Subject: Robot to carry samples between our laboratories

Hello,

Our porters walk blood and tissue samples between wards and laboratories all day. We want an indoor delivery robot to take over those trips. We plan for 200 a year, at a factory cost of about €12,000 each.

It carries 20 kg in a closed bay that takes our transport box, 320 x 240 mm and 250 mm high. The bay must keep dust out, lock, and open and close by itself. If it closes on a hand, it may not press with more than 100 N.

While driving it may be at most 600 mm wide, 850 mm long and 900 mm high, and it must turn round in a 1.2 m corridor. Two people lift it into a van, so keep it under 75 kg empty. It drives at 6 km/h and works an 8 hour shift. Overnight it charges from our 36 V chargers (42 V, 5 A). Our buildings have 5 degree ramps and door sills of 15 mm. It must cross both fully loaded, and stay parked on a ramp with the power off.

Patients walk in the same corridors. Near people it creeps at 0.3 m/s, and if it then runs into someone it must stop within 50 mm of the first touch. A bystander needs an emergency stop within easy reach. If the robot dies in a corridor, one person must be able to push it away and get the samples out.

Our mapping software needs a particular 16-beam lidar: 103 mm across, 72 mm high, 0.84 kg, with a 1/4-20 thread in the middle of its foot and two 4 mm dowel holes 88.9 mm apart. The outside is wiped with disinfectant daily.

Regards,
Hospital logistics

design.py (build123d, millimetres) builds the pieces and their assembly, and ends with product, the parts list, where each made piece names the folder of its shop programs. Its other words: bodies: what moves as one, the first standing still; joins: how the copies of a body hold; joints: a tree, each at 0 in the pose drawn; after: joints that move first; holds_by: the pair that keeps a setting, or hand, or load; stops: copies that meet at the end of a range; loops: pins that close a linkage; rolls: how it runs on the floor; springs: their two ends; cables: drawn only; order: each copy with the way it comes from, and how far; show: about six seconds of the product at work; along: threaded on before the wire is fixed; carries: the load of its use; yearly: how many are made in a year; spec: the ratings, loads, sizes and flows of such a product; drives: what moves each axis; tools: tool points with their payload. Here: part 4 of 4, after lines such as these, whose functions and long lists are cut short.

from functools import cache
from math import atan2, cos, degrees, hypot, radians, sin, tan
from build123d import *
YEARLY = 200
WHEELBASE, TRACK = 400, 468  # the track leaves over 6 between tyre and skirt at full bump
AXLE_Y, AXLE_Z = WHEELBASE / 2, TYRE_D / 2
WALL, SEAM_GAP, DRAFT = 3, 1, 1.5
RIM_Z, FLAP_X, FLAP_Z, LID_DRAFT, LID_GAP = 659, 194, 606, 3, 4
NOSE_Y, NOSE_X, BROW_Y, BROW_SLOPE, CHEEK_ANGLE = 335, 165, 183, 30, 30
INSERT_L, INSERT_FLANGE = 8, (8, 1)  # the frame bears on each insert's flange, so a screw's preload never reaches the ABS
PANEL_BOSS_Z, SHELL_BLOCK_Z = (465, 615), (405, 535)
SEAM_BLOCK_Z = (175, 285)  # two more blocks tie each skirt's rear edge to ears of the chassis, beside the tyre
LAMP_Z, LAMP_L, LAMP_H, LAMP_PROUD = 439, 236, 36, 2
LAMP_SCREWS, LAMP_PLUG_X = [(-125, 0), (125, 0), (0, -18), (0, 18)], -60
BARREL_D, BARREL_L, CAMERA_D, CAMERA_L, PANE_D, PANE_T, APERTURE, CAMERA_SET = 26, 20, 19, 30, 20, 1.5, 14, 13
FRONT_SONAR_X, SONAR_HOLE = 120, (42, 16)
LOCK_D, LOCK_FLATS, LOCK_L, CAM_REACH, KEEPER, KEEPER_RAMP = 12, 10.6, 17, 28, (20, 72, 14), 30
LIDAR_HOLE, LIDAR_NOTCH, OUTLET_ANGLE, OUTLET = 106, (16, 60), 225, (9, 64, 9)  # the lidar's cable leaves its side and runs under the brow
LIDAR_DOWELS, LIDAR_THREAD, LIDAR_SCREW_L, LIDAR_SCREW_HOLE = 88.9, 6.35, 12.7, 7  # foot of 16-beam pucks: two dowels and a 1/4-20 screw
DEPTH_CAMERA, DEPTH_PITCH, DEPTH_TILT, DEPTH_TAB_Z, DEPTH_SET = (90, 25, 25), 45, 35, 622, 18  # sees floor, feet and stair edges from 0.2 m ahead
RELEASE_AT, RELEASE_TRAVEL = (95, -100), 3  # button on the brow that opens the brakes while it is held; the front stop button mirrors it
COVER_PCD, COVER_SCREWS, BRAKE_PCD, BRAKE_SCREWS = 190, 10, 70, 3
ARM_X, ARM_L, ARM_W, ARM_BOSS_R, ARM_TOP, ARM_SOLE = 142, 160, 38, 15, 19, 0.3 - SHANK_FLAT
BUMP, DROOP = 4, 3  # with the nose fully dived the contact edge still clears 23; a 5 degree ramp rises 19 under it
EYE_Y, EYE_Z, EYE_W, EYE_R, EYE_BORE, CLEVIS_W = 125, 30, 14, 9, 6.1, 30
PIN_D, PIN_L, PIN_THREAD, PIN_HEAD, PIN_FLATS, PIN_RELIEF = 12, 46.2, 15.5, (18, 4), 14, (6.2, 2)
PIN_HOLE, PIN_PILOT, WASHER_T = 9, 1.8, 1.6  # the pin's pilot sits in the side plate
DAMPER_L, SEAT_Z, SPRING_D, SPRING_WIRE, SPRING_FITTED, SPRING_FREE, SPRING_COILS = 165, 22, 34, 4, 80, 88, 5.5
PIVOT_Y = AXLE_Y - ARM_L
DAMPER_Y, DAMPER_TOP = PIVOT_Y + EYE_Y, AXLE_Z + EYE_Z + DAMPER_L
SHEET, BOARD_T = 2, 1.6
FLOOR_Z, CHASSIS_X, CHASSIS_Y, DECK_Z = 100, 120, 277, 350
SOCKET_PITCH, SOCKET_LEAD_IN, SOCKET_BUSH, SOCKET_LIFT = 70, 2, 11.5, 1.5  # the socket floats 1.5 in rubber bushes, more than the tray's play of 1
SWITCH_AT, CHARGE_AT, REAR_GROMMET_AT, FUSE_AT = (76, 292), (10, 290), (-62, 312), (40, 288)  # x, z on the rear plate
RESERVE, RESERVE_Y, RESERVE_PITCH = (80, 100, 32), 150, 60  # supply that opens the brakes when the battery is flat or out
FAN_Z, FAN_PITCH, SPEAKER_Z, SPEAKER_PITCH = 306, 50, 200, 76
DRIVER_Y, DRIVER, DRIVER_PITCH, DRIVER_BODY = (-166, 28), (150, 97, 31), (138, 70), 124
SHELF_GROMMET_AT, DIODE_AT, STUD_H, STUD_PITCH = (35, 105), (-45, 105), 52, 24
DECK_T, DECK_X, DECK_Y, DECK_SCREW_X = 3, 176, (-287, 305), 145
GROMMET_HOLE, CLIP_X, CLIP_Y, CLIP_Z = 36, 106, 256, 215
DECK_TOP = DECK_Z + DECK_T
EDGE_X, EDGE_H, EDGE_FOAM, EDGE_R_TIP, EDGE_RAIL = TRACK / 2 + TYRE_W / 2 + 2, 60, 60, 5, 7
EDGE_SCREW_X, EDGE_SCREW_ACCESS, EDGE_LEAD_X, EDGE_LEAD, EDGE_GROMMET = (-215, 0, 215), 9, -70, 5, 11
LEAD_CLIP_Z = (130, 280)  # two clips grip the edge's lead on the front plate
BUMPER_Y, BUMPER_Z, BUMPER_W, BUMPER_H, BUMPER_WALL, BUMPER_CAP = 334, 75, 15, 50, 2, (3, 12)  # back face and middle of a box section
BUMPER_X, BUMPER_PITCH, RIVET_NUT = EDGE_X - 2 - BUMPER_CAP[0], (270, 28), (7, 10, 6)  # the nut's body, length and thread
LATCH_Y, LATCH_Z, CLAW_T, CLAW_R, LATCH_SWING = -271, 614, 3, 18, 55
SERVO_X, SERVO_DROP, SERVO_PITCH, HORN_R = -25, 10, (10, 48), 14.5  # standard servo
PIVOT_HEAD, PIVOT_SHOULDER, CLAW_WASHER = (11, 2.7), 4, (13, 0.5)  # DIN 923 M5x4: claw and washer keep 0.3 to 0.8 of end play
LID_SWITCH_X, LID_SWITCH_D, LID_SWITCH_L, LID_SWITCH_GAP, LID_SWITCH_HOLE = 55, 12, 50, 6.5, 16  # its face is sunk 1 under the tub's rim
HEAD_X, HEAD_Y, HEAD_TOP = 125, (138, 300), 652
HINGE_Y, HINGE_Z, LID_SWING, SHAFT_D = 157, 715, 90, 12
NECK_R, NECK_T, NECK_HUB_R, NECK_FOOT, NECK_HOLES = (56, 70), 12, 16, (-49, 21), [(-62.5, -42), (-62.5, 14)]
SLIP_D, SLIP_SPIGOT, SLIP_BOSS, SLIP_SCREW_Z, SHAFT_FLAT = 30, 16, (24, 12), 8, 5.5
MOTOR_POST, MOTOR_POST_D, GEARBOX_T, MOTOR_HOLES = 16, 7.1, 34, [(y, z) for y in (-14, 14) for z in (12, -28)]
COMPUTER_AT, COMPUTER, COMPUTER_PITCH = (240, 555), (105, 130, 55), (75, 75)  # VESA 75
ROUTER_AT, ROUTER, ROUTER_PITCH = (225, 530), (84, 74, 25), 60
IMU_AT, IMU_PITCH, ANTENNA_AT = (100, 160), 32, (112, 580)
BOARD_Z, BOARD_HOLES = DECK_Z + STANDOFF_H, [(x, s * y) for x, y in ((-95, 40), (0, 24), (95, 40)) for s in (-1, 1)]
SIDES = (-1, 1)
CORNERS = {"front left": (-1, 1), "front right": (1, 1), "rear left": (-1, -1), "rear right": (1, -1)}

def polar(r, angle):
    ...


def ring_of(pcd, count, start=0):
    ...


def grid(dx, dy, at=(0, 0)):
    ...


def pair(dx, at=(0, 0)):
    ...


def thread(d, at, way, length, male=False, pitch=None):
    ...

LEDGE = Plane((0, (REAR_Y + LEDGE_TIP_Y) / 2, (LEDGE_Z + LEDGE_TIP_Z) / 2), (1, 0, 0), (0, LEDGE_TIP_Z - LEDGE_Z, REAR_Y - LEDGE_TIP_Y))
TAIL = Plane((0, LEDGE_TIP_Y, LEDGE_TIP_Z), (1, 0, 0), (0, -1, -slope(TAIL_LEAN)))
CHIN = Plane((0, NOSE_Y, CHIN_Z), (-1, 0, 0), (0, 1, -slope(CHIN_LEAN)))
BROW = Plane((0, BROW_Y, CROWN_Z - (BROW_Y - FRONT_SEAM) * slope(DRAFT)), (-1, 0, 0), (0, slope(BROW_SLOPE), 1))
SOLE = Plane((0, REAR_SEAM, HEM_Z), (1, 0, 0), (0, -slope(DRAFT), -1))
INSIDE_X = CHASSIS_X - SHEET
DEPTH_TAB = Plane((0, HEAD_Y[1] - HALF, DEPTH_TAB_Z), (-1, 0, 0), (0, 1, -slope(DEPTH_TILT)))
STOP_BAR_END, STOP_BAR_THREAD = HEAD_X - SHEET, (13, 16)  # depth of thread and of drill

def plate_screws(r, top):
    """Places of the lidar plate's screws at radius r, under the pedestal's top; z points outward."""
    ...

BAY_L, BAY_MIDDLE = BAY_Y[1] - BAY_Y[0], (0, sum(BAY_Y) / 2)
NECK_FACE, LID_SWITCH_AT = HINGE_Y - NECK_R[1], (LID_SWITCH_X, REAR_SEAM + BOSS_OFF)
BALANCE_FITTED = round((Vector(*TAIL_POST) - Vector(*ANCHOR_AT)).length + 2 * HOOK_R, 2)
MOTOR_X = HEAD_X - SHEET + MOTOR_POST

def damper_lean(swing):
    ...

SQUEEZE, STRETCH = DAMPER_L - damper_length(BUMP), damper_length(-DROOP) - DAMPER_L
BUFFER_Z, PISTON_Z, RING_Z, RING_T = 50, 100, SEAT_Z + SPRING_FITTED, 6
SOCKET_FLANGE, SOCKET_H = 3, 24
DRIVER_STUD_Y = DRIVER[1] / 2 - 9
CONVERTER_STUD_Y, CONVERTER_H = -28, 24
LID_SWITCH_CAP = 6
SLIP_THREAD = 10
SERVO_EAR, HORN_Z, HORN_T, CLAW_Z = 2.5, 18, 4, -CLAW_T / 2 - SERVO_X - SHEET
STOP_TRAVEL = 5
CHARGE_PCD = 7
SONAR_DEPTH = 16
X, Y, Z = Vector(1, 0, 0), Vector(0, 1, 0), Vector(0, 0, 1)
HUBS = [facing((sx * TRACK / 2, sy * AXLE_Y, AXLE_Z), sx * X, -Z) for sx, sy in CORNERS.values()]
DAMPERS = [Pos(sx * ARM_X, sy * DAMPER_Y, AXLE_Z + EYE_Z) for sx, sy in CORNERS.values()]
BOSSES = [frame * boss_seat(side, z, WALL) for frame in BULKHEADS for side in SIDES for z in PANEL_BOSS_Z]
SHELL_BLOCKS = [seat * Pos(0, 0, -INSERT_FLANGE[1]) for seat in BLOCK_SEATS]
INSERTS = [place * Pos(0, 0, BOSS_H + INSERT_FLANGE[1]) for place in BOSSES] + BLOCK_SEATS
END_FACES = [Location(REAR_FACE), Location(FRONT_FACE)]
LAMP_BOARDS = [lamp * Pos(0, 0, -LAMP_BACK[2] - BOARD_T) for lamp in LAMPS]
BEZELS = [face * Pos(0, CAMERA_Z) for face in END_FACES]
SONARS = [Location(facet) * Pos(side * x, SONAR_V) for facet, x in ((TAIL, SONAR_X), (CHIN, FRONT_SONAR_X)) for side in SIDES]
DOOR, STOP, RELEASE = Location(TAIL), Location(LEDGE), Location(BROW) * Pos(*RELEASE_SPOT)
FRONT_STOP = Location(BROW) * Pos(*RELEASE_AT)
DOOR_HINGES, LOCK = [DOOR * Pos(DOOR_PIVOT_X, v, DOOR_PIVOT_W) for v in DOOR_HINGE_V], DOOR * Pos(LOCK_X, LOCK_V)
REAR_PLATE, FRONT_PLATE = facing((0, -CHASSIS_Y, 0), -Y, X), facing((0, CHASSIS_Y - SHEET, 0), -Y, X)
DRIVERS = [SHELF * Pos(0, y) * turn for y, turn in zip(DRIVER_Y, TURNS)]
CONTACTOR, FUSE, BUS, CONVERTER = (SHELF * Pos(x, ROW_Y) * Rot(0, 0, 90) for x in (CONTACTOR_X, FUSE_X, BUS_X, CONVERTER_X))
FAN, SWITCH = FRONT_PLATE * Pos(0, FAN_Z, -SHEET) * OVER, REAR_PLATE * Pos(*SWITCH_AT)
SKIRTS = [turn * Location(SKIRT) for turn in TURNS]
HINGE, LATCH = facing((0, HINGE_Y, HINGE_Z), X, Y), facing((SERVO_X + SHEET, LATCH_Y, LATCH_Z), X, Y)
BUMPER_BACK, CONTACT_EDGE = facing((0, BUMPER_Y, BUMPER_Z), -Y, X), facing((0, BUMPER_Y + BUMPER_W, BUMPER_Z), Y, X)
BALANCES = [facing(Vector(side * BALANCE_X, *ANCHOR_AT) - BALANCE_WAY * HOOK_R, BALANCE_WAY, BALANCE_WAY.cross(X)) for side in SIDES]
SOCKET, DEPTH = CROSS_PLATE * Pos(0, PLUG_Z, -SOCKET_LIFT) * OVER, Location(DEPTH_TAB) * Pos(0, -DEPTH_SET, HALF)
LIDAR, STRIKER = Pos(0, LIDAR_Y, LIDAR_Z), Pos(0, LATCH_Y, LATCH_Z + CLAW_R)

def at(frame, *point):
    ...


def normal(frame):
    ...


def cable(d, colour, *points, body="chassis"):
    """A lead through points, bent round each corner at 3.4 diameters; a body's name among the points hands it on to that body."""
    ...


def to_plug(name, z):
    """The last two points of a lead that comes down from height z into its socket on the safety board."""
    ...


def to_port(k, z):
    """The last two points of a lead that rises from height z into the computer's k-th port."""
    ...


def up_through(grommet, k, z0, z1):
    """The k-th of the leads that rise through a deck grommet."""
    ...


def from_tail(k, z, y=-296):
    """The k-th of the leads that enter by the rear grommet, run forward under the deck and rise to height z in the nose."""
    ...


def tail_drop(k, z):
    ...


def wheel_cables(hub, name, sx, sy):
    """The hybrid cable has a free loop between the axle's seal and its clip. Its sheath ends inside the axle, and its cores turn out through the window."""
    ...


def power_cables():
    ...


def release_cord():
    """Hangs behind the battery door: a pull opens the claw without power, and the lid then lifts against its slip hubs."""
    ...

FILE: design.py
def signal_cables():
    under, lamps, sonars = DECK_Z - 20, [at(board, LAMP_PLUG_X, 0, 0) for board in LAMP_BOARDS], [at(s, 0, 0, -SONAR_DEPTH) for s in SONARS]
    cameras, stop = [at(bezel, 0, 0, -1 - CAMERA_L) for bezel in BEZELS], at(STOP, -10.25, 0, -30)
    can = [at(driver, -46, -DRIVER_STUD_Y, DRIVER[2]) for driver in DRIVERS]
    output, coil, fan = [at(CONVERTER, 12 * s, 31, CONVERTER_H) for s in SIDES], at(CONTACTOR, 0, -14, STUD_H - 10), at(FAN, 30, 0, 12)
    servo, motor = at(LATCH, 0, -SERVO_DROP - 20, -20), at(HINGE, 0, -108, MOTOR_X + GEARBOX_T / 2)
    router, lid_switch = Vector(HEAD_X - SHEET - ROUTER[2] / 2, *ROUTER_AT), Vector(*LID_SWITCH_AT, RIM_Z - LID_SWITCH_GAP - LID_SWITCH_L)
    outlet, drop = (at(LIDAR, *polar(OUTLET[1] + reach, OUTLET_ANGLE), OUTLET[2]) for reach in (0, 21))
    depth, release = at(DEPTH, DEPTH_CAMERA[0] / 2, 0, 8), at(RELEASE, 10.25, 0, -30)
    front_stop = at(FRONT_STOP, -10.25, 0, -30)
    reserve, pilot = [Vector(x, RESERVE_Y + 15, FLOOR_Z + SHEET + RESERVE[2]) for x in (-30, -15, 20)], at(REAR_PLATE, *CHARGE_AT, -24) + Z * CHARGE_PCD / 2
    edge, clipped, front_way = at(CONTACT_EDGE, EDGE_LEAD_X, 0, 0), CHASSIS_Y + INSIDE_X - CLIP_X, DECK_Y[1] + 9
    leads = [
        cable(4, "yellow", stop, (from_tail(0, 0)[0][0], stop.Y, REAR_GROMMET_AT[1]), *from_tail(0, 385)[1:], *to_plug("stop", 385)),
        cable(4, "yellow", front_stop, front_stop + X * 15, (front_stop.X + 15, HINGE_Y + 26, front_stop.Z), (front_stop.X + 15, HINGE_Y + 26, 425),
              *to_plug("stop", 395)),
        cable(4, "black", cameras[0], cameras[0] + Y * 19, (-40, -272, 470), tail_drop(1, 415), *from_tail(1, 440), *to_port(0, 440)),
        cable(4, "black", lamps[0], (lamps[0].X, -294, LAMP_Z), *from_tail(2, 400, -294), *to_plug("rear lamp", 400)),
        cable(3, "black", servo, servo - Z * 70, tail_drop(3, 420), *from_tail(3, 408), *to_plug("servo", 408)),
        cable(3, "black", sonars[0], (sonars[0].X, -306, 306), *from_tail(4, 392, -306), *to_plug("rear sonar", 392)),
        cable(3, "black", sonars[1], (sonars[1].X, -304, 306), (sonars[1].X, -304, 372), (tail_drop(5, 0)[0], -304, 372), *from_tail(5, 396, -304),
              *to_plug("rear sonar", 396)),
        cable(3, "grey", lid_switch, lid_switch - Z * 90, tail_drop(6, 430), *from_tail(6, 388), *to_plug("lid switch", 388)),
        cable(4, "blue", coil, (coil.X, coil.Y, under), *up_through(1, 4, under, 412), *to_plug("contactor", 412)),
        cable(3, "black", fan, fan + X * 18, (fan.X + 18, front_way, under), (fan.X + 18, front_way, 404), *to_plug("fan", 404)),
        cable(EDGE_LEAD, "yellow", edge, (edge.X, clipped, edge.Z), (edge.X, clipped, LEAD_CLIP_Z[1] + 14), (edge.X, front_way, under),
              (edge.X, front_way, 410), *to_plug("bumper", 410)),
        cable(3, "grey", pilot, pilot + Y * 14, (pilot.X, -225, under + 12), *up_through(1, 6, under + 12, 392), *to_plug("pilot", 392)),
        cable(3, "red", output[0], output[0] + Z * 36, (-60, 120, under - 6), (reserve[1].X, reserve[1].Y, under - 6), reserve[1]),
        cable(3, "blue", reserve[0], (reserve[0].X, reserve[0].Y, under + 2), (can[1].X + 6, can[1].Y, under + 2), can[1] + X * 6),
        cable(3, "blue", can[1] + X * 6, (can[1].X + 6, can[1].Y, under + 6), (can[0].X + 6, can[0].Y, under + 6), can[0] + X * 6),
        cable(3, "blue", reserve[2], reserve[2] + Z * 60, *up_through(1, 1, 240, 470), (release.X - 15, HINGE_Y + 26, 520),
              (release.X - 15, HINGE_Y + 26, release.Z), release - X * 15, release),
        cable(4, "green", can[1], (can[1].X, can[1].Y, under), *up_through(1, 2, under, 400), *to_plug("drivers", 400)),
        cable(4, "green", can[0], (can[0].X, can[0].Y, under + 12), (can[1].X - 6, can[1].Y, under + 12), can[1] - X * 6),
        cable(4, "red", output[1], output[1] + Z * 22, (-55, 60, under - 14), *up_through(1, 3, under, 408), *to_plug("supply", 408)),
        cable(4, "red", output[0], output[0] + Z * 28, (-62, 70, under - 8), *up_through(1, 5, under + 6, 450), *to_port(1, 450)),
        cable(3, "black", (0, CHASSIS_Y - SHEET - 30, SPEAKER_Z), (0, 215, SPEAKER_Z), *up_through(1, 0, 240, 458), *to_port(2, 458)),
        cable(3, "grey", (*IMU_AT, DECK_TOP + 14), (*IMU_AT, 430), *to_port(3, 430)),
        cable(6, "black", outlet, drop, (drop.X, drop.Y, 465), *to_port(4, 465)),
        cable(4, "black", depth, depth - X * 15, (depth.X - 15, 275, 560), (depth.X + 10, 262, 475), *to_port(8, 475)),
        cable(5, "blue", router - Z * (ROUTER[1] / 2), (router.X, router.Y, 448), *to_port(5, 448)),
        cable(3, "red", router + Vector(0, 25, -ROUTER[1] / 2), (router.X, router.Y + 25, 420), *to_plug("supply", 420)),
        cable(4, "black", cameras[1], cameras[1] - Y * 30, (-50, 255, 470), *to_port(6, 470)),
        cable(4, "grey", *to_plug("computer", 440)[::-1], *to_port(7, 440)),
        cable(4, "black", lamps[1], lamps[1] - Y * 24, *to_plug("front lamp", LAMP_Z)),
        cable(5, "black", motor, (motor.X, motor.Y, 480), (motor.X, 235, 425), (90, 235, 425), *to_plug("lid motor", 425))]
    for sensor, side in zip(SONARS[2:], (1, -1)):
        top = at(sensor, 0, SONAR_HOLE[1] / 2, -11)
        leads.append(cable(3, "black", top, (top.X, top.Y - 4, 402), (side * 60, top.Y - 4, 402), *to_plug("front sonar", 402)))
    for side in SIDES:
        start, patch = router + Vector(0, 20 * side, ROUTER[1] / 2), Vector(side * (ANTENNA_AT[0] - 34), NOSE_Y - WALL - 2, ANTENNA_AT[1])
        leads.append(cable(2, "grey", start, (start.X, start.Y, patch.Z), (side * 52, 282, patch.Z), patch - Y * 15, patch))
    return leads


# ---------------------------------------------------------------- product

WHITE, FRAME_PAINT, BLACK = "#ecece8 paint", "#26282b paint", "black plastic"
STEEL, SHEET_ALLOY, BAR_ALLOY, CAST_ALLOY = "mild steel S235", "aluminium 5052-H32", "aluminium 6061-T6", "aluminium A356"
FRAMELESS = "frameless outer-rotor torque motor 36 V 200 W, 1.8 N m/A, with Hall sensors"
BRAKE, ENCODER = "power-off magnet brake 24 V 10 W 8 N m", "magnetic ring encoder 5 V 4096 counts"
DAMPER, GEAR_MOTOR = "oil damper 172 mm, stroke 15", "self-locking worm gear motor 12 V 15 W 4 rpm with Hall encoder"
SERVO = "servo 5 V 5 W with position feedback"
PUCK, STOP_UNIT = "16-beam lidar 12 V 8 W", "latching emergency stop switch 22 mm 2 NC 24 V 3 A"
ISOLATOR, DOOR_HINGE, CAM_LOCK = "battery isolator switch 48 V 100 A", "concealed bond-on hinge", "cam lock M12"
RELEASE_UNIT = "push button switch 22 mm, spring return, 1 NO 24 V 3 A"
EDGE_UNIT = "foam safety contact edge 536 x 60 x 67 on its rail, 2 NC 24 V 1 A, switches within 6 mm of its 40 mm stroke"

DRAWER = "floating blind-mate battery connector 60 A on two soft bushes"


def made(name, material, finish, **more):
    return {name: {"folder": name.lower().replace(" ", "_"), "material": material, "finish": finish, **more}}


def unit(name, sold_as, finish, material, grams, threads=()):
    return {name: {"bought": sold_as, "finish": finish, "material": material, "grams": grams, **({"threads": list(threads)} if threads else {})}}


def feet(points, d=4, depth=9):
    return [thread(d, (*p, 0), Z, depth) for p in points]


STANDARD = {
    "ISO7380 M3x6": ("Board screw", "Depth camera screw"),
    "ISO7380 M3x10": ("Brake screw", "Servo screw"),
    "ISO7380 M3x12": ("Cover screw",),
    "ISO7380 M4x8": ("Edge screw", "Shelf screw", "Unit screw", "Hatch screw", "Inertial unit screw", "Bridge screw", "Tub screw", "Lock screw"),
    "ISO7380 M4x10": ("Speaker screw", "Computer screw", "Pedestal screw", "Brake supply screw", "Latch screw", "Panel screw"),
    "ISO7380 M4x12": ("Striker screw",),
    "ISO7380 M4x16": ("Neck screw", "Plate screw"),
    "ISO7380 M4x30": ("Fan screw",),
    "ISO7380 M5x8": ("Bar screw", "Hem screw", "Tail screw"),
    "ISO7380 M5x10": ("Deck screw", "Stop bar screw", "Chin screw"),
    "ISO4762 M3x10": ("Horn screw",),
    "ISO4762 M3x25": ("Encoder screw",),
    "ISO4762 M4x40": ("Motor screw",),
    "ISO4762 M5x12": ("Bumper screw",),
    "ISO4762 M6x20": ("Clamp screw",),
    "ISO4026 M3x4": ("Camera screw",),
    "ISO4026 M4x6": ("Hub screw",),
    "TAPPING 2.9x8": ("Lamp screw",),
    "ISO2338 4x16": ("Lidar dowel",),
    "ISO10511 M3": ("Servo nut",),
    "ISO7040 M5": ("Eye nut",),
    "ISO7040 M8": ("Pin nut",),
    "ISO7089 M8": ("Pin washer",),
    "ISO4035 M5": ("Pivot nut",),
    "ISO4035 M12x1": ("Lock nut", "Fuse nut", "Lid switch nut"),
    "FOOT 12x5.5": ("Lid buffer",),
    "CLINCH M4": ("Socket nut", "Shelf nut", "Unit nut", "Hatch nut", "Fan nut", "Inertial unit nut", "Bridge nut", "Tub nut", "Latch nut", "Neck nut",
                  "Post nut", "Striker nut"),
    "CLINCH M5": ("Deck nut", "Bar nut", "Hem nut", "Tail nut", "Chin nut"),
    "STANDOFF M3x12": ("Board post",),
    "STANDOFF M4x16": ("Motor post",),
    "BEARING 6004": ("Bearing inner ring", "Bearing outer ring"),
    "ORING 180x2": ("O-ring",)}

PIECES = {
    **made("Rear shell", "ABS", WHITE),
    **made("Nose", "ABS", WHITE),
    **made("Lid", "ABS", WHITE),
    **made("Left panel", "ABS", WHITE),
    **made("Right panel", "ABS", WHITE),
    **made("Battery door", "ABS", WHITE),
    **made("Cargo tub", "ABS", "#c9ccd0 plastic"),
    **made("Boss", "ABS", "white plastic"),
    **made("Shell block", "ABS", "white plastic"),
    **made("Keeper", "ABS", "white plastic"),
    **made("Rear diffuser", "PC", "#ffb93c plastic", folder="diffuser"),
    **made("Front diffuser", "PC", "#f6f8ff plastic", folder="diffuser"),
    **made("Camera bezel", BAR_ALLOY, "black anodised aluminium"),
    **made("Lock cam", "stainless steel 304", "stainless steel"),
    **made("Gasket", "foam", "black foam"),
    **made("Lamp board", "FR4", "white plastic"),
    **made("Safety board", "FR4", "green plastic"),
    **made("Chassis pan", STEEL, FRAME_PAINT),
    **made("Side plate", STEEL, FRAME_PAINT),
    **made("Pivot box", STEEL, FRAME_PAINT),
    **made("Hem bracket", STEEL, FRAME_PAINT),
    **made("Tail bracket", STEEL, FRAME_PAINT),
    **made("Left horn", STEEL, FRAME_PAINT),
    **made("Right horn", STEEL, FRAME_PAINT),
    **made("Bumper bar", "aluminium 6063-T6", "black anodised aluminium"),
    **made("Cross plate", STEEL, FRAME_PAINT),
    **made("Battery tray", STEEL, FRAME_PAINT),
    **made("Battery bar", STEEL, "zinc steel"),
    **made("Shelf", SHEET_ALLOY, "aluminium"),
    **made("Deck", SHEET_ALLOY, "aluminium"),
    **made("Hatch", SHEET_ALLOY, "aluminium"),
    **made("Bulkhead", SHEET_ALLOY, "aluminium"),
    **made("Head frame", SHEET_ALLOY, "aluminium"),
    **made("Lidar bridge", SHEET_ALLOY, "aluminium"),
    **made("Stop bar", BAR_ALLOY, "aluminium", threads=[thread(5, (0, 0, s * STOP_BAR_END), -s * Z, STOP_BAR_THREAD[0]) for s in SIDES]),
    **made("Lid frame", SHEET_ALLOY, "aluminium"),
    **made("Lid rib", SHEET_ALLOY, "aluminium"),
    **made("Striker shim", SHEET_ALLOY, "aluminium"),
    **made("Lidar pedestal", BAR_ALLOY, "black anodised aluminium"),
    **made("Lidar plate", BAR_ALLOY, "black anodised aluminium"),
    **made("Swan neck", SHEET_ALLOY, "aluminium"),
    **made("Balance spring", "spring steel", "zinc steel"),
    **made("Lid shaft", "steel C45", "zinc steel"),
    **made("Lid bush", "phosphor bronze", "bronze", folder="bush"),
    **made("Latch bracket", STEEL, "zinc steel"),
    **made("Claw bracket", STEEL, "zinc steel"),
    **made("Claw", "stainless steel 304", "stainless steel"),
    **made("Arm", BAR_ALLOY, "black anodised aluminium"),
    **made("Arm bush", "phosphor bronze", "bronze", folder="bush"),
    **made("Axle clamp", "structural steel S355", "zinc steel"),
    **made("Pin", "steel C45", "zinc steel", threads=[thread(8, (0, 0, -PIN_THREAD), Z, PIN_THREAD - PIN_PILOT - PIN_RELIEF[1], True)]),
    **made("Eye spacer", "acetal (POM)", BLACK),
    **made("Spring", "spring steel", "red paint"),
    **made("Axle", "alloy steel 42CrMo4", "blackened steel"),
    **made("Stator carrier", BAR_ALLOY, "aluminium"),
    **made("Hub shell", CAST_ALLOY, FRAME_PAINT),
    **made("Hub cover", CAST_ALLOY, FRAME_PAINT),
    **made("Tyre", "rubber NR", "black rubber"),
    **made("Pivot rib", STEEL, FRAME_PAINT),
    **{name: {"bought": size} for size, names in STANDARD.items() for name in names},
    **unit("Stator", FRAMELESS, "copper", "steel", 1620),
    **unit("Rotor", FRAMELESS, "steel", "steel", 750),
    **unit("Key", "parallel key DIN 6885 A 6x6x14", "steel", "steel", 3),
    **unit("Brake magnet", BRAKE, "steel", "steel", 280, feet(ring_of(BRAKE_PCD, BRAKE_SCREWS), 3, 7)),
    **unit("Brake armature", BRAKE, "steel", "steel", 130, feet(ring_of(BRAKE_PCD, BRAKE_SCREWS), 3, 5)),
    **unit("Armature screw", "sealing screw M3x8 with an O-ring under its head", "stainless steel", "stainless steel 304", 0.7,
           [thread(3, (0, 0, 0), -Z, 8, True)]),
    **unit("Encoder head", ENCODER, BLACK, "PA6", 8),
    **unit("Encoder ring", ENCODER, "dark grey plastic", "steel", 18),
    **unit("Hub plug", "keyed hybrid motor connector 30 A", "orange plastic", "PA6", 8),
    **unit("Cable bush", "oblong cable bush 12 x 10", "black rubber", "silicone", 0.3),
    **unit("Cable seal", "cable sealing sleeve 8 x 10.5", "black rubber", "rubber EPDM", 0.7),
    **unit("Cable clip", "self-adhesive cable clip 8 mm", BLACK, "PA6", 2),
    **unit("Lead clip", "self-adhesive cable clip 5 mm", BLACK, "PA6", 2),
    **unit("Eye bolt", "shoulder screw ISO 7379 6x30 M5", "blackened steel", "steel", 10, [thread(5, (0, 0, -CLEVIS_W), -Z, 9.5, True)]),
    **unit("Shaft seal", "radial shaft seal 20x30x7", "black rubber", "rubber NBR", 5),
    # the wave spring is drawn as a plain ring at its working height
    **unit("Wave spring", "nested wave spring 20.4 x 26, free 3, 300 N at 1.5", "stainless steel", "stainless spring steel 301", 1.2),
    **unit("Shim", "shim ring 20x26x0.5", "steel", "steel", 0.8),
    **unit("Damper body", DAMPER, "black anodised aluminium", "aluminium", 110, [thread(24, (0, 0, DAMPER_L - 18), -Z, 60, True, 1.5)]),
    **unit("Damper rod", DAMPER, "chrome", "steel", 95),
    **unit("Preload ring", "slotted round nut M24x1.5", "aluminium", "aluminium", 11, [thread(24, (0, 0, 0), Z, RING_T, False, 1.5)]),
    **unit("Grommet", "rubber grommet 36 x 2", "black rubber", "rubber EPDM", 4),
    **unit("Deck grommet", "rubber grommet 36 x 3", "black rubber", "rubber EPDM", 4),
    **unit("Slot grommet", "oblong rubber grommet 26 x 52", "black rubber", "rubber EPDM", 5),
    **unit("Battery", "lithium battery pack 36 V 30 Ah with protection board and thermistor", "#24476b plastic", "PC-ABS V0", 7500),
    **unit("Battery socket", DRAWER, "orange plastic", "PA6-GF30 V0", 45),
    **unit("Socket bush", DRAWER, "black rubber", "silicone", 1),
    **unit("Socket screw", "grommet screw M4, shoulder 5.5 x 6", "zinc steel", "steel", 5, [thread(4, (0, 0, -SOCKET_FLANGE - 2 * SOCKET_LIFT), -Z, 5, True)]),
    **unit("Battery pad", "self-adhesive rubber glide 12 x 7 with a PTFE face", "black rubber", "rubber EPDM", 1),
    **unit("Main switch", ISOLATOR, BLACK, "PA6-GF30 V0", 85, [thread(22, (0, 0, -SHEET), Z, 11, True, 1)]),
    **unit("Switch knob", ISOLATOR, "red plastic", "PA6", 5),
    **unit("Branch fuse", "panel fuse holder M12 with fuse 6.3 A 125 V DC", BLACK, "PA6-GF30 V0", 12, [thread(12, (0, 0, 0), -Z, 12, True, 1)]),
    **unit("Panel nut", "panel nut M22x1", BLACK, "PA6", 2, [thread(22, (0, 0, 0), Z, 5, False, 1)]),
    **unit("Charge socket", "female charging socket GX16, 4 poles, 42 V 7 A", "chrome", "zinc", 14, [thread(16, (0, 0, 0), -Z, 14, True, 1)]),
    **unit("Charge nut", "panel nut M16x1", "chrome", "brass", 3, [thread(16, (0, 0, 0), Z, 3, False, 1)]),
    **unit("Fan", "fan 60 mm 12 V 2 W with finger guard", BLACK, "PBT-GF30", 60),
    **unit("Speaker", "boxed speaker 8 ohm 5 W", BLACK, "ABS", 110, feet(pair(SPEAKER_PITCH))),
    **unit("Motor driver", "dual servo driver 24-48 V 2 x 15 A, 30 A peak, CAN, two STO inputs, a forward-enable input, brake outputs with a release input",
           "black anodised aluminium", "aluminium", 430),
    **unit("Contactor", "DC contactor 100 A, coil 12 V 3 W, with precharge and NC mirror contact", BLACK, "PA6-GF30 V0", 190),
    **unit("Main fuse", "fuse 60 A 58 V in its holder", "red plastic", "PA6-GF30 V0", 60),
    **unit("Distribution block", "two-pole terminal block 100 A", BLACK, "PA6-GF30 V0", 70),

    **unit("Charge diode", "blocking diode 100 V 20 A in its holder", BLACK, "PA6-GF30 V0", 60),
    **unit("Brake supply", "DC backup supply with NiMH cells, 12 V in, 24 V 2 A out, 10 Wh", "grey plastic", "PC-ABS V0", 240, feet(pair(RESERVE_PITCH))),
    **unit("Release switch", RELEASE_UNIT, BLACK, "PA6", 22, [thread(22, (0, 0, 0), -Z, 14, True, 1)]),
    **unit("Release button", RELEASE_UNIT, "blue plastic", "PA6", 4),
    **unit("Edge rail", EDGE_UNIT, "aluminium", "aluminium", 210, feet([(x, 0) for x in EDGE_SCREW_X], 4, EDGE_RAIL)),
    **unit("Contact edge", EDGE_UNIT, "black rubber", "foam", 260),
    **unit("Edge grommet", "rubber grommet 11 x 2", "black rubber", "rubber EPDM", 0.6),
    **unit("Bumper nut", "knurled blind rivet nut M5 with a flush head", "zinc steel", "steel", 1.4, [thread(5, (0, 0, -RIVET_NUT[1]), Z, RIVET_NUT[2])]),
    **unit("Bumper cap", "ribbed tube plug 50 x 15", BLACK, "LDPE", 4),
    # the inserts are drawn as melted in, without their knurl
    **unit("Insert", "knurled heat-set insert M4x8 with a flange 8 x 1", "brass", "brass", 1.1, [thread(4, (0, 0, 0), -Z, INSERT_L)]),
    **unit("Depth camera", "stereo depth camera 5 V 2 W, 87 x 58 deg", "aluminium", "aluminium", 72, feet(pair(DEPTH_PITCH), 3, 5)),
    **unit("Depth pane", "coated glass pane 116 x 68 x 1.5", "#101418 glass", "glass", 29),
    **unit("Lid switch", "inductive proximity switch M12 12 V, non-flush, 10 mm on all metals", "chrome", "brass", 26,
           [thread(LID_SWITCH_D, (0, 0, -LID_SWITCH_CAP), -Z, LID_SWITCH_L - LID_SWITCH_CAP - 5, True, 1)]),
    **unit("Converter", "DC-DC converter 36 V to 12 V 10 A", "aluminium", "aluminium", 260),
    **unit("Computer", "fanless computer 12 V 25 W", "dark grey paint", "aluminium", 1050, feet(grid(*COMPUTER_PITCH))),
    **unit("Router", "4G and Wi-Fi router 12 V 4 W", "blue paint", "aluminium", 130, feet(pair(ROUTER_PITCH))),
    **unit("Inertial unit", "inertial sensor module 5 V 0.3 W", "red paint", "aluminium", 25),
    **unit("Antenna", "self-adhesive patch antenna", BLACK, "ABS", 4),
    **unit("Lidar", PUCK, "#2b3038 paint", "aluminium", 790, [thread(LIDAR_THREAD, (0, 0, 0), Z, 7.5, False, 1.27)]),
    **unit("Lidar screw", "socket cap screw 1/4-20 x 1/2", "stainless steel", "stainless steel 304", 5,
           [thread(LIDAR_THREAD, (0, 0, 0), -Z, LIDAR_SCREW_L, True, 1.27)]),
    **unit("Lidar diamond dowel", "diamond locating pin, shank 4 m6 x 12, head 3.97 x 4", "stainless steel", "stainless steel 420", 1.5),
    **unit("Lidar window", PUCK, "#2c6478 plastic", "PC", 45),
    **unit("Camera", "bullet camera 5 V 1 W", BLACK, "aluminium", 22),
    **unit("Camera pane", "coated glass disc 20 x 1.5", "#101418 glass", "glass", 1),
    **unit("Ultrasonic sensor", "ultrasonic range sensor 5 V 0.1 W in a silicone sleeve", "black rubber", "silicone", 14),
    **unit("Stop switch", STOP_UNIT, "#b3202c plastic", "PA6", 28, [thread(22, (0, 0, 0), -Z, 14, True, 1)]),
    **unit("Stop button", STOP_UNIT, "#c8202e plastic", "PA6", 8),
    **unit("Lid motor", GEAR_MOTOR, "zinc steel", "zinc", 340),
    **unit("Lid motor output", GEAR_MOTOR, "steel", "steel", 25),
    **unit("Slip hub", "friction torque limiter 30 x 12 bore, set to 1.25 N m", "blackened steel", "steel", 55,
           [thread(SLIP_SPIGOT, (0, 0, -NECK_T), -Z, SLIP_THREAD, True, 1), thread(4, (SHAFT_D / 2, 0, SLIP_SCREW_Z), X, (SLIP_BOSS[0] - SHAFT_D) / 2)]),
    **unit("Slip nut", "adjusting nut M16x1 of the torque limiter, with disc spring and lining", "blackened steel", "steel", 22,
           [thread(SLIP_SPIGOT, (0, 0, 0), Z, 9, False, 1)]),
    **unit("Spring post", "grooved spring anchor M4", "stainless steel", "stainless steel 304", 3, [thread(4, (0, 0, 0), -Z, 8, True)]),
    **unit("Claw pivot", "shoulder screw DIN 923 M5x4", "stainless steel", "stainless steel 304", 4, [thread(5, (0, 0, -PIVOT_SHOULDER), -Z, 7, True)]),
    **unit("Claw washer", "thrust washer 7.2 x 13 x 0.5", "white plastic", "PTFE", 0.1),
    **unit("Latch servo", SERVO, BLACK, "PA6", 55),
    **unit("Servo horn", SERVO, "aluminium", "aluminium", 4, [thread(3, (HORN_R, 0, HORN_Z), -Z, HORN_T)]),
    **unit("Striker", "latch striker, 5 mm loop on a plate 58 x 16", "stainless steel", "stainless steel 304", 24),
    **unit("Hinge base", DOOR_HINGE, "stainless steel", "stainless steel 304", 18),
    **unit("Hinge leaf", DOOR_HINGE, "stainless steel", "stainless steel 304", 36),
    **unit("Lock barrel", CAM_LOCK, "chrome", "zinc", 10, [thread(LOCK_D, (0, 0, 0), -Z, LOCK_L - 1, True, 1)]),
    **unit("Lock plug", CAM_LOCK, "chrome", "zinc", 6, [thread(4, (0, 0, -LOCK_L - SHEET + 0.1), Z, 8.9)]),
}

PER_CORNER = {"Arm bush": 2, "Pin": 2, "Pin washer": 2, "Pin nut": 2, "Eye spacer": 2, "Preload ring": 2, "Clamp screw": 4, "Encoder screw": 2,
              "Brake screw": BRAKE_SCREWS, "Armature screw": BRAKE_SCREWS, "Bearing inner ring": 2, "Bearing outer ring": 2, "Cover screw": COVER_SCREWS}


def run(name, count, first=1):
    return [f"{name}-{k}" for k in range(first, first + count)]


def of(corner, *names):
    """The copies of these pieces at a corner."""
    return [copy for name in names for copy in run(name, PER_CORNER.get(name, 1), corner * PER_CORNER.get(name, 1) + 1)]


def put(copies, way=Z, travel=40, **more):
    return {"put": [copies] if isinstance(copies, str) else copies, "from": [round(v, 5) for v in way], "travel": travel, **more}


def group(name, first, *steps):
    return {"group": name, "steps": [{"put": [first] if isinstance(first, str) else first}, *steps]}


def joined(how, host, copies):
    return [[copy, host, how] for copy in copies]


def corner_joins(k):
    """The bearings' inner rings slide onto the axle and lie between shim or wave spring and their own balls."""
    one, plate = lambda name: f"{name}-{k + 1}", f"Side plate-{k % 2 + 1}"
    pressed = [("Key", "Axle"), ("Cable bush", "Axle"), ("Cable seal", "Axle"), ("Tyre", "Hub shell"), ("Shaft seal", "Hub cover")]
    bonded = [("Stator carrier", "Axle"), ("Stator", "Stator carrier"), ("Rotor", "Hub shell"), ("Encoder ring", "Hub cover"), ("Hub plug", "Stator carrier")]
    return [*([one(a), one(b), "press"] for a, b in pressed), *([one(a), one(b), "glue"] for a, b in bonded), [one("Axle"), one("Axle clamp"), "clamp"],
            *joined("press", one("Arm"), of(k, "Arm bush")), *joined("press", one("Damper body"), of(k, "Eye spacer")),
            *([ring, one(seat), "press"] for ring, seat in zip(of(k, "Bearing outer ring"), ("Hub cover", "Hub shell"))),
            [one("Slot grommet"), plate, "snap"], [one("Cable clip"), plate, "glue"]]


def corner_bodies(k, name):
    return {f"{name} arm": of(k, "Arm", "Arm bush", "Eye bolt", "Eye nut", "Axle clamp", "Clamp screw", "Axle", "Key", "Cable bush", "Cable seal",
                              "Stator carrier", "Stator", "Hub plug", "Encoder head", "Encoder screw", "Brake magnet", "Brake screw", "Wave spring", "Shim",
                              "Bearing inner ring"),
            f"{name} wheel": of(k, "Hub shell", "Rotor", "Brake armature", "Armature screw", "Tyre", "Hub cover", "Shaft seal", "O-ring", "Encoder ring",
                                "Cover screw", "Bearing outer ring"),
            f"{name} damper": of(k, "Damper body", "Preload ring", "Eye spacer"), f"{name} rod": of(k, "Damper rod")}


def corner_joints(name, sx, sy):
    top = [sx * ARM_X, sy * DAMPER_Y, DAMPER_TOP]
    return [{"name": f"{name} arm", "type": "hinge", "on": "chassis", "moves": f"{name} arm", "at": [sx * ARM_X, sy * PIVOT_Y, AXLE_Z], "axis": [sy, 0, 0],
             "range": [-DROOP, BUMP]},
            {"name": f"{name} wheel", "type": "hinge", "on": f"{name} arm", "moves": f"{name} wheel", "at": [sx * TRACK / 2, sy * AXLE_Y, AXLE_Z],
             "axis": [-1, 0, 0]},
            {"name": f"{name} damper", "type": "hinge", "on": "chassis", "moves": f"{name} damper", "at": top, "axis": [sy, 0, 0],
             "range": [damper_lean(BUMP), damper_lean(-DROOP)]},
            {"name": f"{name} stroke", "type": "slide", "on": f"{name} damper", "moves": f"{name} rod", "at": top, "axis": [0, 0, 1],
             "range": [-STRETCH, SQUEEZE]}]


def corner_steps(k, name, sx, sy):
    out, here = sx * X, lambda *names: of(k, *names)
    bearings = list(zip(here("Bearing inner ring"), here("Bearing outer ring")))
    return [
        group(f"{name} strut", here("Damper body", "Damper rod"), put(here("Spring"), Z, 160), *(put(ring, Z, 80) for ring in here("Preload ring")),
              *(put(spacer, side * X, 10) for spacer, side in zip(here("Eye spacer"), SIDES))),
        group(f"{name} suspension", here("Arm"), *(put(bush, side * sy * X, 20) for bush, side in zip(here("Arm bush"), SIDES)), put(f"@{name} strut"),
              put(here("Eye bolt"), -out, 45), put(here("Eye nut"), out, 15)),
        {"put": [f"@{name} suspension"], "path": [[0, sy * 60, 0], [0, 0, -10], [sx * 120, 0, 0]]},
        put(here("Pin"), out, 70), put(here("Pin washer"), -out, 15), put(here("Pin nut"), -out, 14),
        group(f"{name} shell", here("Hub shell"), put(list(bearings[1]), -out, 60), put(here("Brake armature"), -out, 60), put(here("Armature screw"), out, 15),
              put(here("Rotor"), -out, 50), put(here("Tyre"), -out, 70)),
        group(f"{name} cover", here("Hub cover"), put(here("Shaft seal"), -out, 15), put(list(bearings[0]), out, 20), put(here("O-ring"), out, 20),
              put(here("Encoder ring"), out, 15)),
        group(f"{name} motor", here("Axle"), put(here("Key"), -Z, 15), put(here("Cable bush"), Z, 15), put(here("Stator carrier"), out, 50),
              put(here("Stator"), out, 60), put(here("Hub plug", "Encoder head"), -out, 130),
              put(here("Encoder screw"), -out, 30), put(here("Brake magnet"), out, 30), put(here("Brake screw"), -out, 30), put(here("Cable seal"), -out, 15),
              put(here("Shim"), out, 20), put(f"@{name} shell", out, 70), put(here("Wave spring"), -out, 100), put(f"@{name} cover", -out, 100),
              put(here("Cover screw"), -out, 20)),
        put(f"@{name} motor", out, 120), put(here("Axle clamp"), -Z, 30), put(here("Clamp screw"), -Z, 30)]


# The skin that carries each insert: the bosses of the side panels, the blocks of the end shells, then those of the skirts
HOSTS = [f"{side} panel-1" for side in ("Left", "Right", "Right", "Left") for _ in PANEL_BOSS_Z] + [
    shell for shell in ("Rear shell-1", "Nose-1") for _ in SIDES for _ in SHELL_BLOCK_Z] + [
    f"{side} panel-1" for side in ("Left", "Right") for _ in SEAM_BLOCK_Z]
HORNS = ["Left horn-1", "Right horn-1"]
SEATS = run("Boss", len(BOSSES)) + run("Shell block", len(SHELL_BLOCKS))


def inserts_of(host):
    return [(n, seat, normal(place)) for n, (seat, place, skin) in enumerate(zip(SEATS, INSERTS, HOSTS), 1) if skin == host]


def boss_steps(host):
    return [step for n, seat, way in inserts_of(host) for step in (put(seat, way, 30), put(f"Insert-{n}", way, 15))]


def panel_screws(host):
    """They are driven straight from the empty bay, those of the skirts from the rear before its shell goes on."""
    return [put(f"Panel screw-{n}", way, 90) for n, _, way in inserts_of(host)]


def face_steps(k, diffuser, facet):
    """Lamp, camera and range sensors of the rear (0) or front (1) shell."""
    out, n = normal(END_FACES[k]), k + 1
    return [put(diffuser, -out), put(f"Lamp board-{n}", -out), put(run("Lamp screw", 4, 4 * k + 1), -out, 12), put(f"Camera bezel-{n}", out),
            put(f"Camera pane-{n}", out, 10),
            put(f"Camera-{n}", -out), put(f"Camera screw-{n}", Z, 8), put(run("Ultrasonic sensor", 2, 2 * k + 1), facet.z_dir, 25)]


JOINS = [
    # the chassis is MIG-welded in a jig, in stitches; the pivot boxes and their ribs have full seams
    *joined("weld", "Chassis pan-1", ["Side plate-1", "Side plate-2", "Cross plate-1", "Battery tray-1", *run("Tail bracket", 2), *HORNS]),
    *([horn, f"Side plate-{k}", "weld"] for k, horn in enumerate(HORNS, 1)),
    *joined("weld", "Cross plate-1", ["Side plate-1", "Side plate-2", "Battery tray-1"]),
    *(join for k in (1, 2) for join in ([f"Pivot box-{k}", f"Side plate-{k}", "weld"], [f"Hem bracket-{k}", f"Pivot box-{k}", "weld"])),
    *([rib, f"{host}-{k // 2 + 1}", "weld"] for host in ("Pivot box", "Side plate") for k, rib in enumerate(run("Pivot rib", 4))),
    # self-clinching nuts and standoffs
    *([nut, f"Side plate-{k % 2 + 1}", "press"] for k, nut in enumerate(run("Deck nut", 8))),
    *([nut, f"{host}-{k // 2 + 1}", "press"] for name, host in (("Hatch nut", "Side plate"), ("Hem nut", "Hem bracket")) for k, nut in enumerate(run(name, 4))),
    *joined("press", "Chassis pan-1", run("Bar nut", 2) + run("Fan nut", 4)),
    *([f"Tail nut-{k}", f"Tail bracket-{k}", "press"] for k in (1, 2)),
    *([f"Chin nut-{k}", horn, "press"] for k, horn in enumerate(HORNS, 1)),
    *joined("press", "Lid rib-1", run("Striker nut", 2)),
    *joined("press", "Lid frame-1", run("Neck nut", 4)),
    *joined("press", "Cross plate-1", run("Socket nut", 2)),
    *joined("press", "Shelf-1", run("Shelf nut", 4) + run("Unit nut", 18)),
    *joined("press", "Deck-1", run("Board post", len(BOARD_HOLES)) + run("Inertial unit nut", 2)),
    *joined("press", "Lidar bridge-1", run("Bridge nut", 4)),
    *joined("press", "Bulkhead-1", run("Tub nut", 2) + run("Latch nut", 2)),
    *joined("press", "Bulkhead-2", run("Tub nut", 2, 3)),
    *joined("press", "Head frame-1", run("Lid bush", 2) + run("Motor post", 4) + run("Post nut", 2)),
    *joined("press", "Lidar plate-1", ["Lidar dowel-1", "Lidar diamond dowel-1"]),
    *joined("crimp", "Bumper bar-1", run("Bumper nut", 4)),
    *joined("press", "Bumper bar-1", run("Bumper cap", 2)),
    ["Edge grommet-1", "Bumper bar-1", "snap"],
    ["Grommet-1", "Chassis pan-1", "snap"],
    ["Grommet-2", "Shelf-1", "snap"],
    *joined("snap", "Battery socket-1", run("Socket bush", 2)),
    *joined("snap", "Deck-1", run("Deck grommet", 2)),
    *joined("glue", "Shelf-1", run("Battery pad", 4)),
    *joined("glue", "Cross plate-1", run("Battery pad", 2, 5)),
    # round seats in the wheels take retaining compound; screws in the wheels, arms, lid drive, latch and lock take threadlocker
    *(join for k in range(4) for join in corner_joins(k)),
    # ABS is bonded with methacrylate, the lid, its rib and the diffusers with polyurethane; gasket, buffers, clips and antennas are self-adhesive
    # bosses, blocks and diffusers are bonded in a jig that holds the show face and copies the frame; the adhesive takes up the formed wall's scatter
    *([seat, host, "glue"] for seat, host in zip(SEATS, HOSTS)),
    # the knurled inserts are melted in
    *([f"Insert-{n}", seat, "press"] for n, seat in enumerate(SEATS, 1)),
    *joined("glue", "Rear shell-1", ["Rear diffuser-1", "Camera bezel-1", "Keeper-1", *run("Hinge base", 2)]),
    *joined("glue", "Nose-1", ["Front diffuser-1", "Camera bezel-2", "Depth pane-1", *run("Antenna", 2)]),
    *joined("glue", "Battery door-1", run("Hinge leaf", 2)),
    *([f"Camera pane-{k}", f"Camera bezel-{k}", "glue"] for k in (1, 2)),
    *joined("glue", "Lid frame-1", ["Lid-1", "Lid rib-1"]),
    *joined("glue", "Chassis pan-1", run("Lead clip", 2)),
    *joined("glue", "Cargo tub-1", ["Gasket-1", *run("Lid buffer", 2)]),
    *joined("snap", "Rear shell-1", run("Ultrasonic sensor", 2)),
    *joined("snap", "Nose-1", run("Ultrasonic sensor", 2, 3))]

ORDER = [
    {"put": ["Chassis pan-1"]},
    put("Battery tray-1", Z, 220),
    put("Cross plate-1", Z, 260),
    *(step for k, side in enumerate(SIDES, 1)
      for step in (put(f"Side plate-{k}", side * X), group(f"pivot box {k}", f"Pivot box-{k}", put(run("Pivot rib", 2, 2 * k - 1), -side * X, 60)),
                   put(f"@pivot box {k}", side * X, 60), put(f"Hem bracket-{k}", side * X, 60),
                   put(run("Hem nut", 2, 2 * k - 1), -normal(SKIRTS[k - 1]), 10))),
    put(run("Tail bracket", 2), -Y),
    put(HORNS, Y, 60),
    put(run("Tail nut", 2), -SOLE.z_dir, 10),
    put(run("Chin nut", 2), -CHIN.z_dir, 10),
    put(run("Deck nut", 8) + run("Hatch nut", 4), -Z, 15),
    put(run("Bar nut", 2), Y, 15),
    put(run("Socket nut", 2) + run("Fan nut", 4) + run("Battery pad", 2, 5), -Y, 15),
    put("Grommet-1", -Y, 15),
    *(step for k, (sx, _) in enumerate(CORNERS.values()) for step in (put(of(k, "Slot grommet"), sx * X, 15), put(of(k, "Cable clip"), -sx * X, 10))),
    *(step for k, (name, corner) in enumerate(CORNERS.items()) for step in corner_steps(k, name, *corner)),
    put(["Battery socket-1", *run("Socket bush", 2)], Y),
    put(run("Socket screw", 2), Y, 15),
    put("Brake supply-1", Z, 260),
    put(run("Brake supply screw", 2), -Z, 15),
    group("bumper", "Bumper bar-1", put([*run("Bumper nut", 4), "Edge grommet-1"], -Y, 15), put(["Edge rail-1", "Contact edge-1"], Y),
          put(run("Edge screw", len(EDGE_SCREW_X)), -Y, 30), *(put(f"Bumper cap-{k}", side * X, 20) for k, side in enumerate(SIDES, 1))),
    put("@bumper", Y),
    put(run("Bumper screw", 4), -Y, 20),
    put(run("Lead clip", 2), Y, 10),
    put("Speaker-1", -Y),
    put("Fan-1", Y),
    put(run("Speaker screw", 2) + run("Fan screw", 4), Y, 35),
    put(["Branch fuse-1", "Charge socket-1"], -Y, 50),
    put(["Fuse nut-1", "Charge nut-1"], Y, 50),
    put(["Main switch-1", "Switch knob-1"], Y),
    put("Panel nut-1", -Y),
    group("power shelf", "Shelf-1", put(run("Shelf nut", 2), X, 10), put(run("Shelf nut", 2, 3), -X, 10), put("Branch fuse-2", Z, 50), put("Fuse nut-2", -Z, 50),
          put(run("Unit nut", 18) + run("Battery pad", 4), -Z, 10), put("Grommet-2", Z, 15),
          put([*run("Motor driver", 2), "Contactor-1", "Main fuse-1", "Distribution block-1", "Charge diode-1", "Converter-1"]),
          put(run("Unit screw", 18), Z, 60)),
    put("@power shelf", Z, 110),
    put(run("Shelf screw", 2), -X, 15),
    put(run("Shelf screw", 2, 3), X, 15),
    put("Battery-1", -Y, 330),
    put("Battery bar-1", -Y),
    put(run("Bar screw", 2), -Y, 15),
    group("deck", "Deck-1", put(run("Board post", len(BOARD_HOLES)) + run("Inertial unit nut", 2), -Z, 20), put([*run("Deck grommet", 2), "Inertial unit-1"]),
          put(run("Inertial unit screw", 2), Z, 15), put("Safety board-1"), put(run("Board screw", len(BOARD_HOLES)), Z, 12)),
    put("@deck"),
    group("latch", "Latch bracket-1", put(["Latch servo-1", "Servo horn-1"], X, 100), put(run("Servo screw", 4), X, 15), put(run("Servo nut", 4), -X, 10),
          put("Horn screw-1", -X, 60)),
    group("claw", "Claw bracket-1", put("Claw washer-1", -X, 10), put("Claw-1", -X), put("Claw pivot-1", -X, 15), put("Pivot nut-1", X, 10)),
    group("lock unit", "@latch", put("@claw", X)),
    group("lid switch", "Lid switch-1", put("Lid switch nut-1", -Z, 30)),
    group("rear bulkhead", "Bulkhead-1", put(run("Tub nut", 2), -Z, 10), put(run("Latch nut", 2), -Y, 10), put("@lock unit", Y),
          put(run("Latch screw", 2), Y, 15), put("@lid switch", -Z), put("Lid switch nut-2")),
    group("front bulkhead", "Bulkhead-2", put(run("Tub nut", 2, 3), -Z, 10)),
    *(group(f"neck {k}", f"Slip hub-{k}", put(f"Swan neck-{k}", -side * X, 30), put(f"Slip nut-{k}", -side * X, 15), put(f"Spring post-{k}", side * X, 15))
      for k, side in enumerate(SIDES, 1)),
    group("bridge", "Lidar bridge-1", put(run("Bridge nut", 2), X, 10), put(run("Bridge nut", 2, 3), -X, 10), put("Lidar pedestal-1"),
          put(run("Pedestal screw", 4), -Z, 40)),
    group("head", "Head frame-1", put(run("Motor post", 4) + ["Post nut-1"], -X, 25), put(["Lid bush-1", "Post nut-2"], X, 25), put("Lid bush-2", -X, 25),
          put("Computer-1", -Y, 170), put("Router-1", -Y, 140), put(run("Computer screw", 4), -X, 15), put(run("Computer screw", 2, 5), X, 15),
          put("Depth camera-1", DEPTH_TAB.z_dir), put(run("Depth camera screw", 2), -DEPTH_TAB.z_dir, 15), put("Spring post-3", X, 15),
          put("Spring post-4", -X, 15), put("@bridge", Z, 120), put(["@neck 1", "@neck 2"], Z, 100), put("Lid shaft-1", -X, 320),
          put(run("Hub screw", 2), Z, 15), put("Stop bar-1"), put([*run("Bridge screw", 2), "Stop bar screw-1"], -X, 15),
          put([*run("Bridge screw", 2, 3), "Stop bar screw-2"], X, 15), put(["Lid motor-1", "Lid motor output-1"], X), put(run("Motor screw", 4), X, 45),
          # the springs are hooked with the swan necks turned up against the stop bar
          {"put": run("Balance spring", 2), "path": [[0, -12, 0], [0, 0, -70], [0, -120, 0]]}),
    put("@rear bulkhead"),
    put("@front bulkhead"),
    put("@head", Z, 120),
    put(run("Deck screw", 8), Z, 20),
    # a side panel slides in from the rear, held high, and is then lowered behind the tyre and over its axle
    *(step for k, (host, side) in enumerate((("Left panel-1", -1), ("Right panel-1", 1)))
      for step in (group(host[:-2].lower(), host, *boss_steps(host)),
                   {"put": [f"@{host[:-2].lower()}"], "path": [list(Plane(SKIRTS[k]).y_dir * 40), [0, -480, 0]]}, *panel_screws(host),
                   put(run("Hem screw", 2, 2 * k + 1), normal(SKIRTS[k]), 15))),
    group("door", "Battery door-1", put(["Lock barrel-1", "Lock plug-1"], TAIL.z_dir, 30), put("Lock nut-1", -TAIL.z_dir, 25)),
    group("tail", "Rear shell-1", *boss_steps("Rear shell-1"), *face_steps(0, "Rear diffuser-1", TAIL),
          put(["Stop switch-1", "Stop button-1"], LEDGE.z_dir, 50), put("Panel nut-2", -LEDGE.z_dir),
          put("Keeper-1", -TAIL.z_dir), put("@door", TAIL.z_dir), *(put([f"Hinge base-{k}", f"Hinge leaf-{k}"], -TAIL.z_dir) for k in (1, 2)),
          put("Lock cam-1", -TAIL.z_dir), put("Lock screw-1", -TAIL.z_dir, 15)),
    put("@tail", -Y, 100),
    *panel_screws("Rear shell-1"),
    put(run("Tail screw", 2), SOLE.z_dir, 15),
    group("nose", "Nose-1", *boss_steps("Nose-1"), *face_steps(1, "Front diffuser-1", CHIN), put([*run("Antenna", 2), "Depth pane-1"], -Y),
          put(["Release switch-1", "Release button-1", "Stop switch-2", "Stop button-2"], BROW.z_dir, 50),
          put(["Panel nut-3", "Panel nut-4"], -BROW.z_dir)),
    put("@nose", Y, 260),
    *panel_screws("Nose-1"),
    put(run("Chin screw", 2), CHIN.z_dir, 15),
    # the press's nest holds the diamond head with its lands square to the line of the dowels
    group("lidar", "Lidar plate-1", put(["Lidar dowel-1", "Lidar diamond dowel-1"], Z, 20), put(["Lidar-1", "Lidar window-1"]), put("Lidar screw-1", -Z, 30)),
    put("@lidar", Z, 100),
    *(put(f"Plate screw-{k}", normal(place), 25) for k, place in enumerate(plate_screws(0, 0), 1)),
    put("Hatch-1", Z, 400),
    put(run("Hatch screw", 4), Z, 15),
    put("Cargo tub-1", Z, 400),
    put(run("Tub screw", 4), Z, 15),
    put(["Gasket-1", *run("Lid buffer", 2)], Z, 90),
    group("rib", "Lid rib-1", put(run("Striker nut", 2), Z, 15)),
    group("lid frame", "Lid frame-1", put(run("Neck nut", 2), X, 10), put(run("Neck nut", 2, 3), -X, 10), put("@rib", Z, 15), put("Striker shim-1", -Z, 10),
          put("Striker-1", -Z), put(run("Striker screw", 2), -Z)),
    {"put": ["@lid frame"], "path": [[0, -14, 0.2], [0, -3, 0.7], [0, -2, 2.6], [0, 0, 110]]},
    *(put(run("Neck screw", 2, 2 * k + 1), side * X, 130) for k, side in enumerate(SIDES)),
    # the hood is bonded on to even seams; later the striker comes off the open lid by its two screws, and the lid whole by its four neck screws
    put("Lid-1", Z, 130)]

# Rails. 36 V, 60 A: battery > socket > main fuse > main switch > contactor > distribution block > two drivers (6 and 4 mm2).
#        42 V, 5 A: charging socket > charge diode > branch fuse 2 (6.3 A) > 55 mm of lead > battery socket > the pack's charge port (1.5 mm2).
#        The fuse sits at the pack's end, ahead of grommet and diode; the charging socket is dead without a charger.
#        12 V, 10 A: main switch > branch fuse 1 (6.3 A) > converter > computer (with lidar), brake supply and safety board (router, fan, lamps, lid switch).
#        12 V SAFE, 3 A: both relays of the safety board in series > contactor coil, the drivers' STO inputs, the lid's H-bridge, the servo's 5 V regulator.
#        5 V, 1 A: regulator on the safety board > ultrasonic sensors. The computer's USB feeds cameras and inertial unit, its amplifier the speaker.
#        24 V, 2 A: brake supply (its own cells, 12 minutes) > release button > the drivers' release inputs, whose diodes feed the four brakes.
# Each driver runs two hub motors (8.3 A rated, limited to 20 A), their encoders, Hall sensors and 24 V brakes through one 8 mm hybrid cable a wheel:
# phases 3 x 1.5 mm2, brake 2 x 0.25, and 7 x 0.08 in a screen for Hall sensors and encoder. One cable links both drivers to the board: CAN, STO and
# forward enable.
# Each of the two force-guided relays has a channel of its own: a contact of each stop button, one of the contact edge (4 x 0.25 mm2), and transistors for
# the watchdog (0.1 s) and for a charger's plug in its socket. When either drops, all six drives are dead and the brakes close; the computer stays on.
# The relays come back only on a start command, only if their own and the contactor's mirror contacts have closed, and only if both channels agreed.
# The edge also feeds the drivers' forward enable. After a bump a third relay bridges the edge, and by the same contact cuts that feed: the wheels can then
# only turn backward, and the robot backs off 100 mm at 0.1 m/s. The stop buttons are never bridged.
# On more than 2 degrees downhill, which the inertial unit reads, the computer creeps at 0.25 m/s instead of 0.3.
# The depth camera slows the robot to 0.3 m/s within 1 m of anything that stands on the floor, and stops it where the floor ends. The board checks this
# without the computer: it drops the relays if the front ultrasonic sensors read under 0.8 m while the drivers report more than that speed.
# The board's H-bridge drives the lid motor at 2 A at most. When the lid switch makes, the motor presses on and the claw draws the lid home; the servo's
# feedback at "locked" then gives the zero of the lid's encoder. A lid that doesn't reach its switch is sent back up. The wheels run only with both signals.
# The board's low-side switches drive lamps and fan; RS-485 reads the ultrasonic sensors. A TVS array guards each RS-485 and CAN socket.
# Leads that run side by side are drawn without their ties, and supply and return of the small units as one lead
CABLES = [*(lead for hub, (name, corner) in zip(HUBS, CORNERS.items()) for lead in wheel_cables(hub, name, *corner)), *power_cables(), *signal_cables(),
          release_cord()]

product = {
    "name": "Indoor sample delivery robot",
    "yearly": YEARLY,
    "pieces": PIECES,
    "bodies": {"chassis": ["Chassis pan-1"], **{body: copies for k, name in enumerate(CORNERS) for body, copies in corner_bodies(k, name).items()},
               "lid": ["Lid-1", "Lid frame-1", "Lid shaft-1", "Lid motor output-1", "Lid rib-1", "Striker-1", *run("Swan neck", 2), *run("Slip hub", 2),
                       *run("Slip nut", 2), *run("Hub screw", 2), *run("Spring post", 2), *run("Neck screw", 4), *run("Neck nut", 4), *run("Striker nut", 2),
                       *run("Striker screw", 2), "Striker shim-1"],
               "claw": ["Claw-1", "Servo horn-1", "Horn screw-1"], "door": ["Battery door-1", "Lock barrel-1", "Lock nut-1", *run("Hinge leaf", 2)],
               "lock": ["Lock plug-1", "Lock cam-1", "Lock screw-1"], "stop button": ["Stop button-1"], "switch knob": ["Switch knob-1"],
               "release button": ["Release button-1"], "front stop button": ["Stop button-2"]},
    "joins": JOINS,
    "joints": [*(joint for name, corner in CORNERS.items() for joint in corner_joints(name, *corner)),
               {"name": "latch", "type": "hinge", "on": "chassis", "moves": "claw", "at": [0, LATCH_Y, LATCH_Z], "axis": [-1, 0, 0], "range": [0, LATCH_SWING]},
               {"name": "lid", "type": "hinge", "on": "chassis", "moves": "lid", "at": [0, HINGE_Y, HINGE_Z], "axis": [-1, 0, 0], "range": [0, LID_SWING],
                "after": {"latch": LATCH_SWING}},
               {"name": "door", "type": "hinge", "on": "chassis", "moves": "door", "at": list(DOOR_HINGES[0].position), "axis": list(-TAIL.y_dir),
                "range": [0, 90], "after": {"lock": 90},
                "holds_by": ["Lock cam-1", "Keeper-1"]},
               {"name": "lock", "type": "hinge", "on": "door", "moves": "lock", "at": list(LOCK.position), "axis": list(-TAIL.z_dir), "range": [0, 90],
                "holds_by": ["Lock plug-1", "Lock barrel-1"]},
               {"name": "stop", "type": "slide", "on": "chassis", "moves": "stop button", "at": list(STOP.position), "axis": list(-LEDGE.z_dir),
                "range": [0, STOP_TRAVEL], "holds_by": ["Stop button-1", "Stop switch-1"]},
               {"name": "front stop", "type": "slide", "on": "chassis", "moves": "front stop button", "at": list(FRONT_STOP.position),
                "axis": list(-BROW.z_dir), "range": [0, STOP_TRAVEL], "holds_by": ["Stop button-2", "Stop switch-2"]},
               {"name": "brake release", "type": "slide", "on": "chassis", "moves": "release button", "at": list(RELEASE.position), "axis": list(-BROW.z_dir),
                "range": [0, RELEASE_TRAVEL], "holds_by": ["Release button-1", "Release switch-1"]},
               {"name": "main switch", "type": "hinge", "on": "chassis", "moves": "switch knob", "at": list(SWITCH.position), "axis": [0, 1, 0],
                "range": [0, 90], "holds_by": ["Switch knob-1", "Main switch-1"]}],
    "stops": [*({"joint": f"{name} arm", "at": end, "between": of(k, "Damper rod", "Damper body")} for k, name in enumerate(CORNERS) for end in (-DROOP, BUMP)),
              *({"joint": "stop", "at": end, "between": ["Stop button-1", "Stop switch-1"]} for end in (0, STOP_TRAVEL)),
              *({"joint": "front stop", "at": end, "between": ["Stop button-2", "Stop switch-2"]} for end in (0, STOP_TRAVEL)),
              *({"joint": "brake release", "at": end, "between": ["Release button-1", "Release switch-1"]} for end in (0, RELEASE_TRAVEL)),
              {"joint": "lid", "at": 0, "between": ["Lid frame-1", "Lid buffer-1"]},
              {"joint": "lid", "at": LID_SWING, "between": ["Swan neck-1", "Stop bar-1"]},
              {"joint": "door", "at": 0, "between": ["Battery door-1", "Keeper-1"]}],
    "loops": [{"between": [f"{name} rod", f"{name} arm"], "at": list(place.position), "axis": [1, 0, 0]} for name, place in zip(CORNERS, DAMPERS)],
    "springs": [*({"copy": f"Spring-{k}", "from": [f"{name} rod", list(at(place, 0, 0, SEAT_Z))], "to": [f"{name} damper", list(at(place, 0, 0, RING_Z))]}
                  for k, (name, place) in enumerate(zip(CORNERS, DAMPERS), 1)),
                *({"copy": f"Balance spring-{k}", "from": ["chassis", list(place.position)], "to": ["lid", list(at(place, 0, 0, BALANCE_FITTED))]}
                  for k, place in enumerate(BALANCES, 1))],
    "rolls": {"along": [0, 1, 0], "wheels": [[f"{name} wheel", f"Tyre-{k}"] for k, name in enumerate(CORNERS, 1)]},
    "drives": [*({"joint": f"{name} wheel", "by": of(k, "Stator", "Rotor"), "rated": 15, "peak": 35, "speed": 750, "brake": True}
                 for k, name in enumerate(CORNERS)),
               # the slip hubs pass 2.5 of the gear motor's 6 N m (9 at peak); the balance springs leave them 1 N m to lift
               # the lid has no brake of its own: its worm locks itself
               {"joint": "lid", "by": ["Lid motor-1", "Lid motor output-1"], "rated": 2.5, "peak": 2.5, "speed": 24, "brake": True},
               {"joint": "latch", "by": ["Latch servo-1", "Servo horn-1"], "rated": 0.4, "peak": 1, "speed": 300, "brake": False}],
    "tools": [{"on": "Cargo tub-1", "at": [*BAY_MIDDLE, DECK_TOP + WALL], "payload_kg": 20}],
    "carries": [{"on": ["Cargo tub-1"], "newtons": 200}],
    "cables": CABLES,
    "order": ORDER,
    "show": [{"light": True, "move": {"roll": 700}, "seconds": 2}, {"move": {"latch": LATCH_SWING}, "seconds": 0.4},
             {"move": {"lid": LID_SWING}, "seconds": 1.6},
             {"move": {"lid": 0}, "seconds": 1.4}, {"move": {"latch": 0}, "seconds": 0.4}, {"move": {"roll": 0}, "seconds": 1.5}],
    "spec": {"grams": 58000, "volts": 36, "run_hours": 8,
             "loads": [{"on": "Claw-1", "newtons": 500, "way": [0, 0, 1]},
                       {"on": "Bumper bar-1", "newtons": 700, "way": [0, -1, 0], "at": [BUMPER_X - 5, BUMPER_Y + BUMPER_W, BUMPER_Z]},
                       {"on": "Bumper bar-1", "newtons": 700, "way": [0, 0, -1], "at": [BUMPER_X - 5, BUMPER_Y + BUMPER_W / 2, BUMPER_Z + BUMPER_H / 2]}]},
}
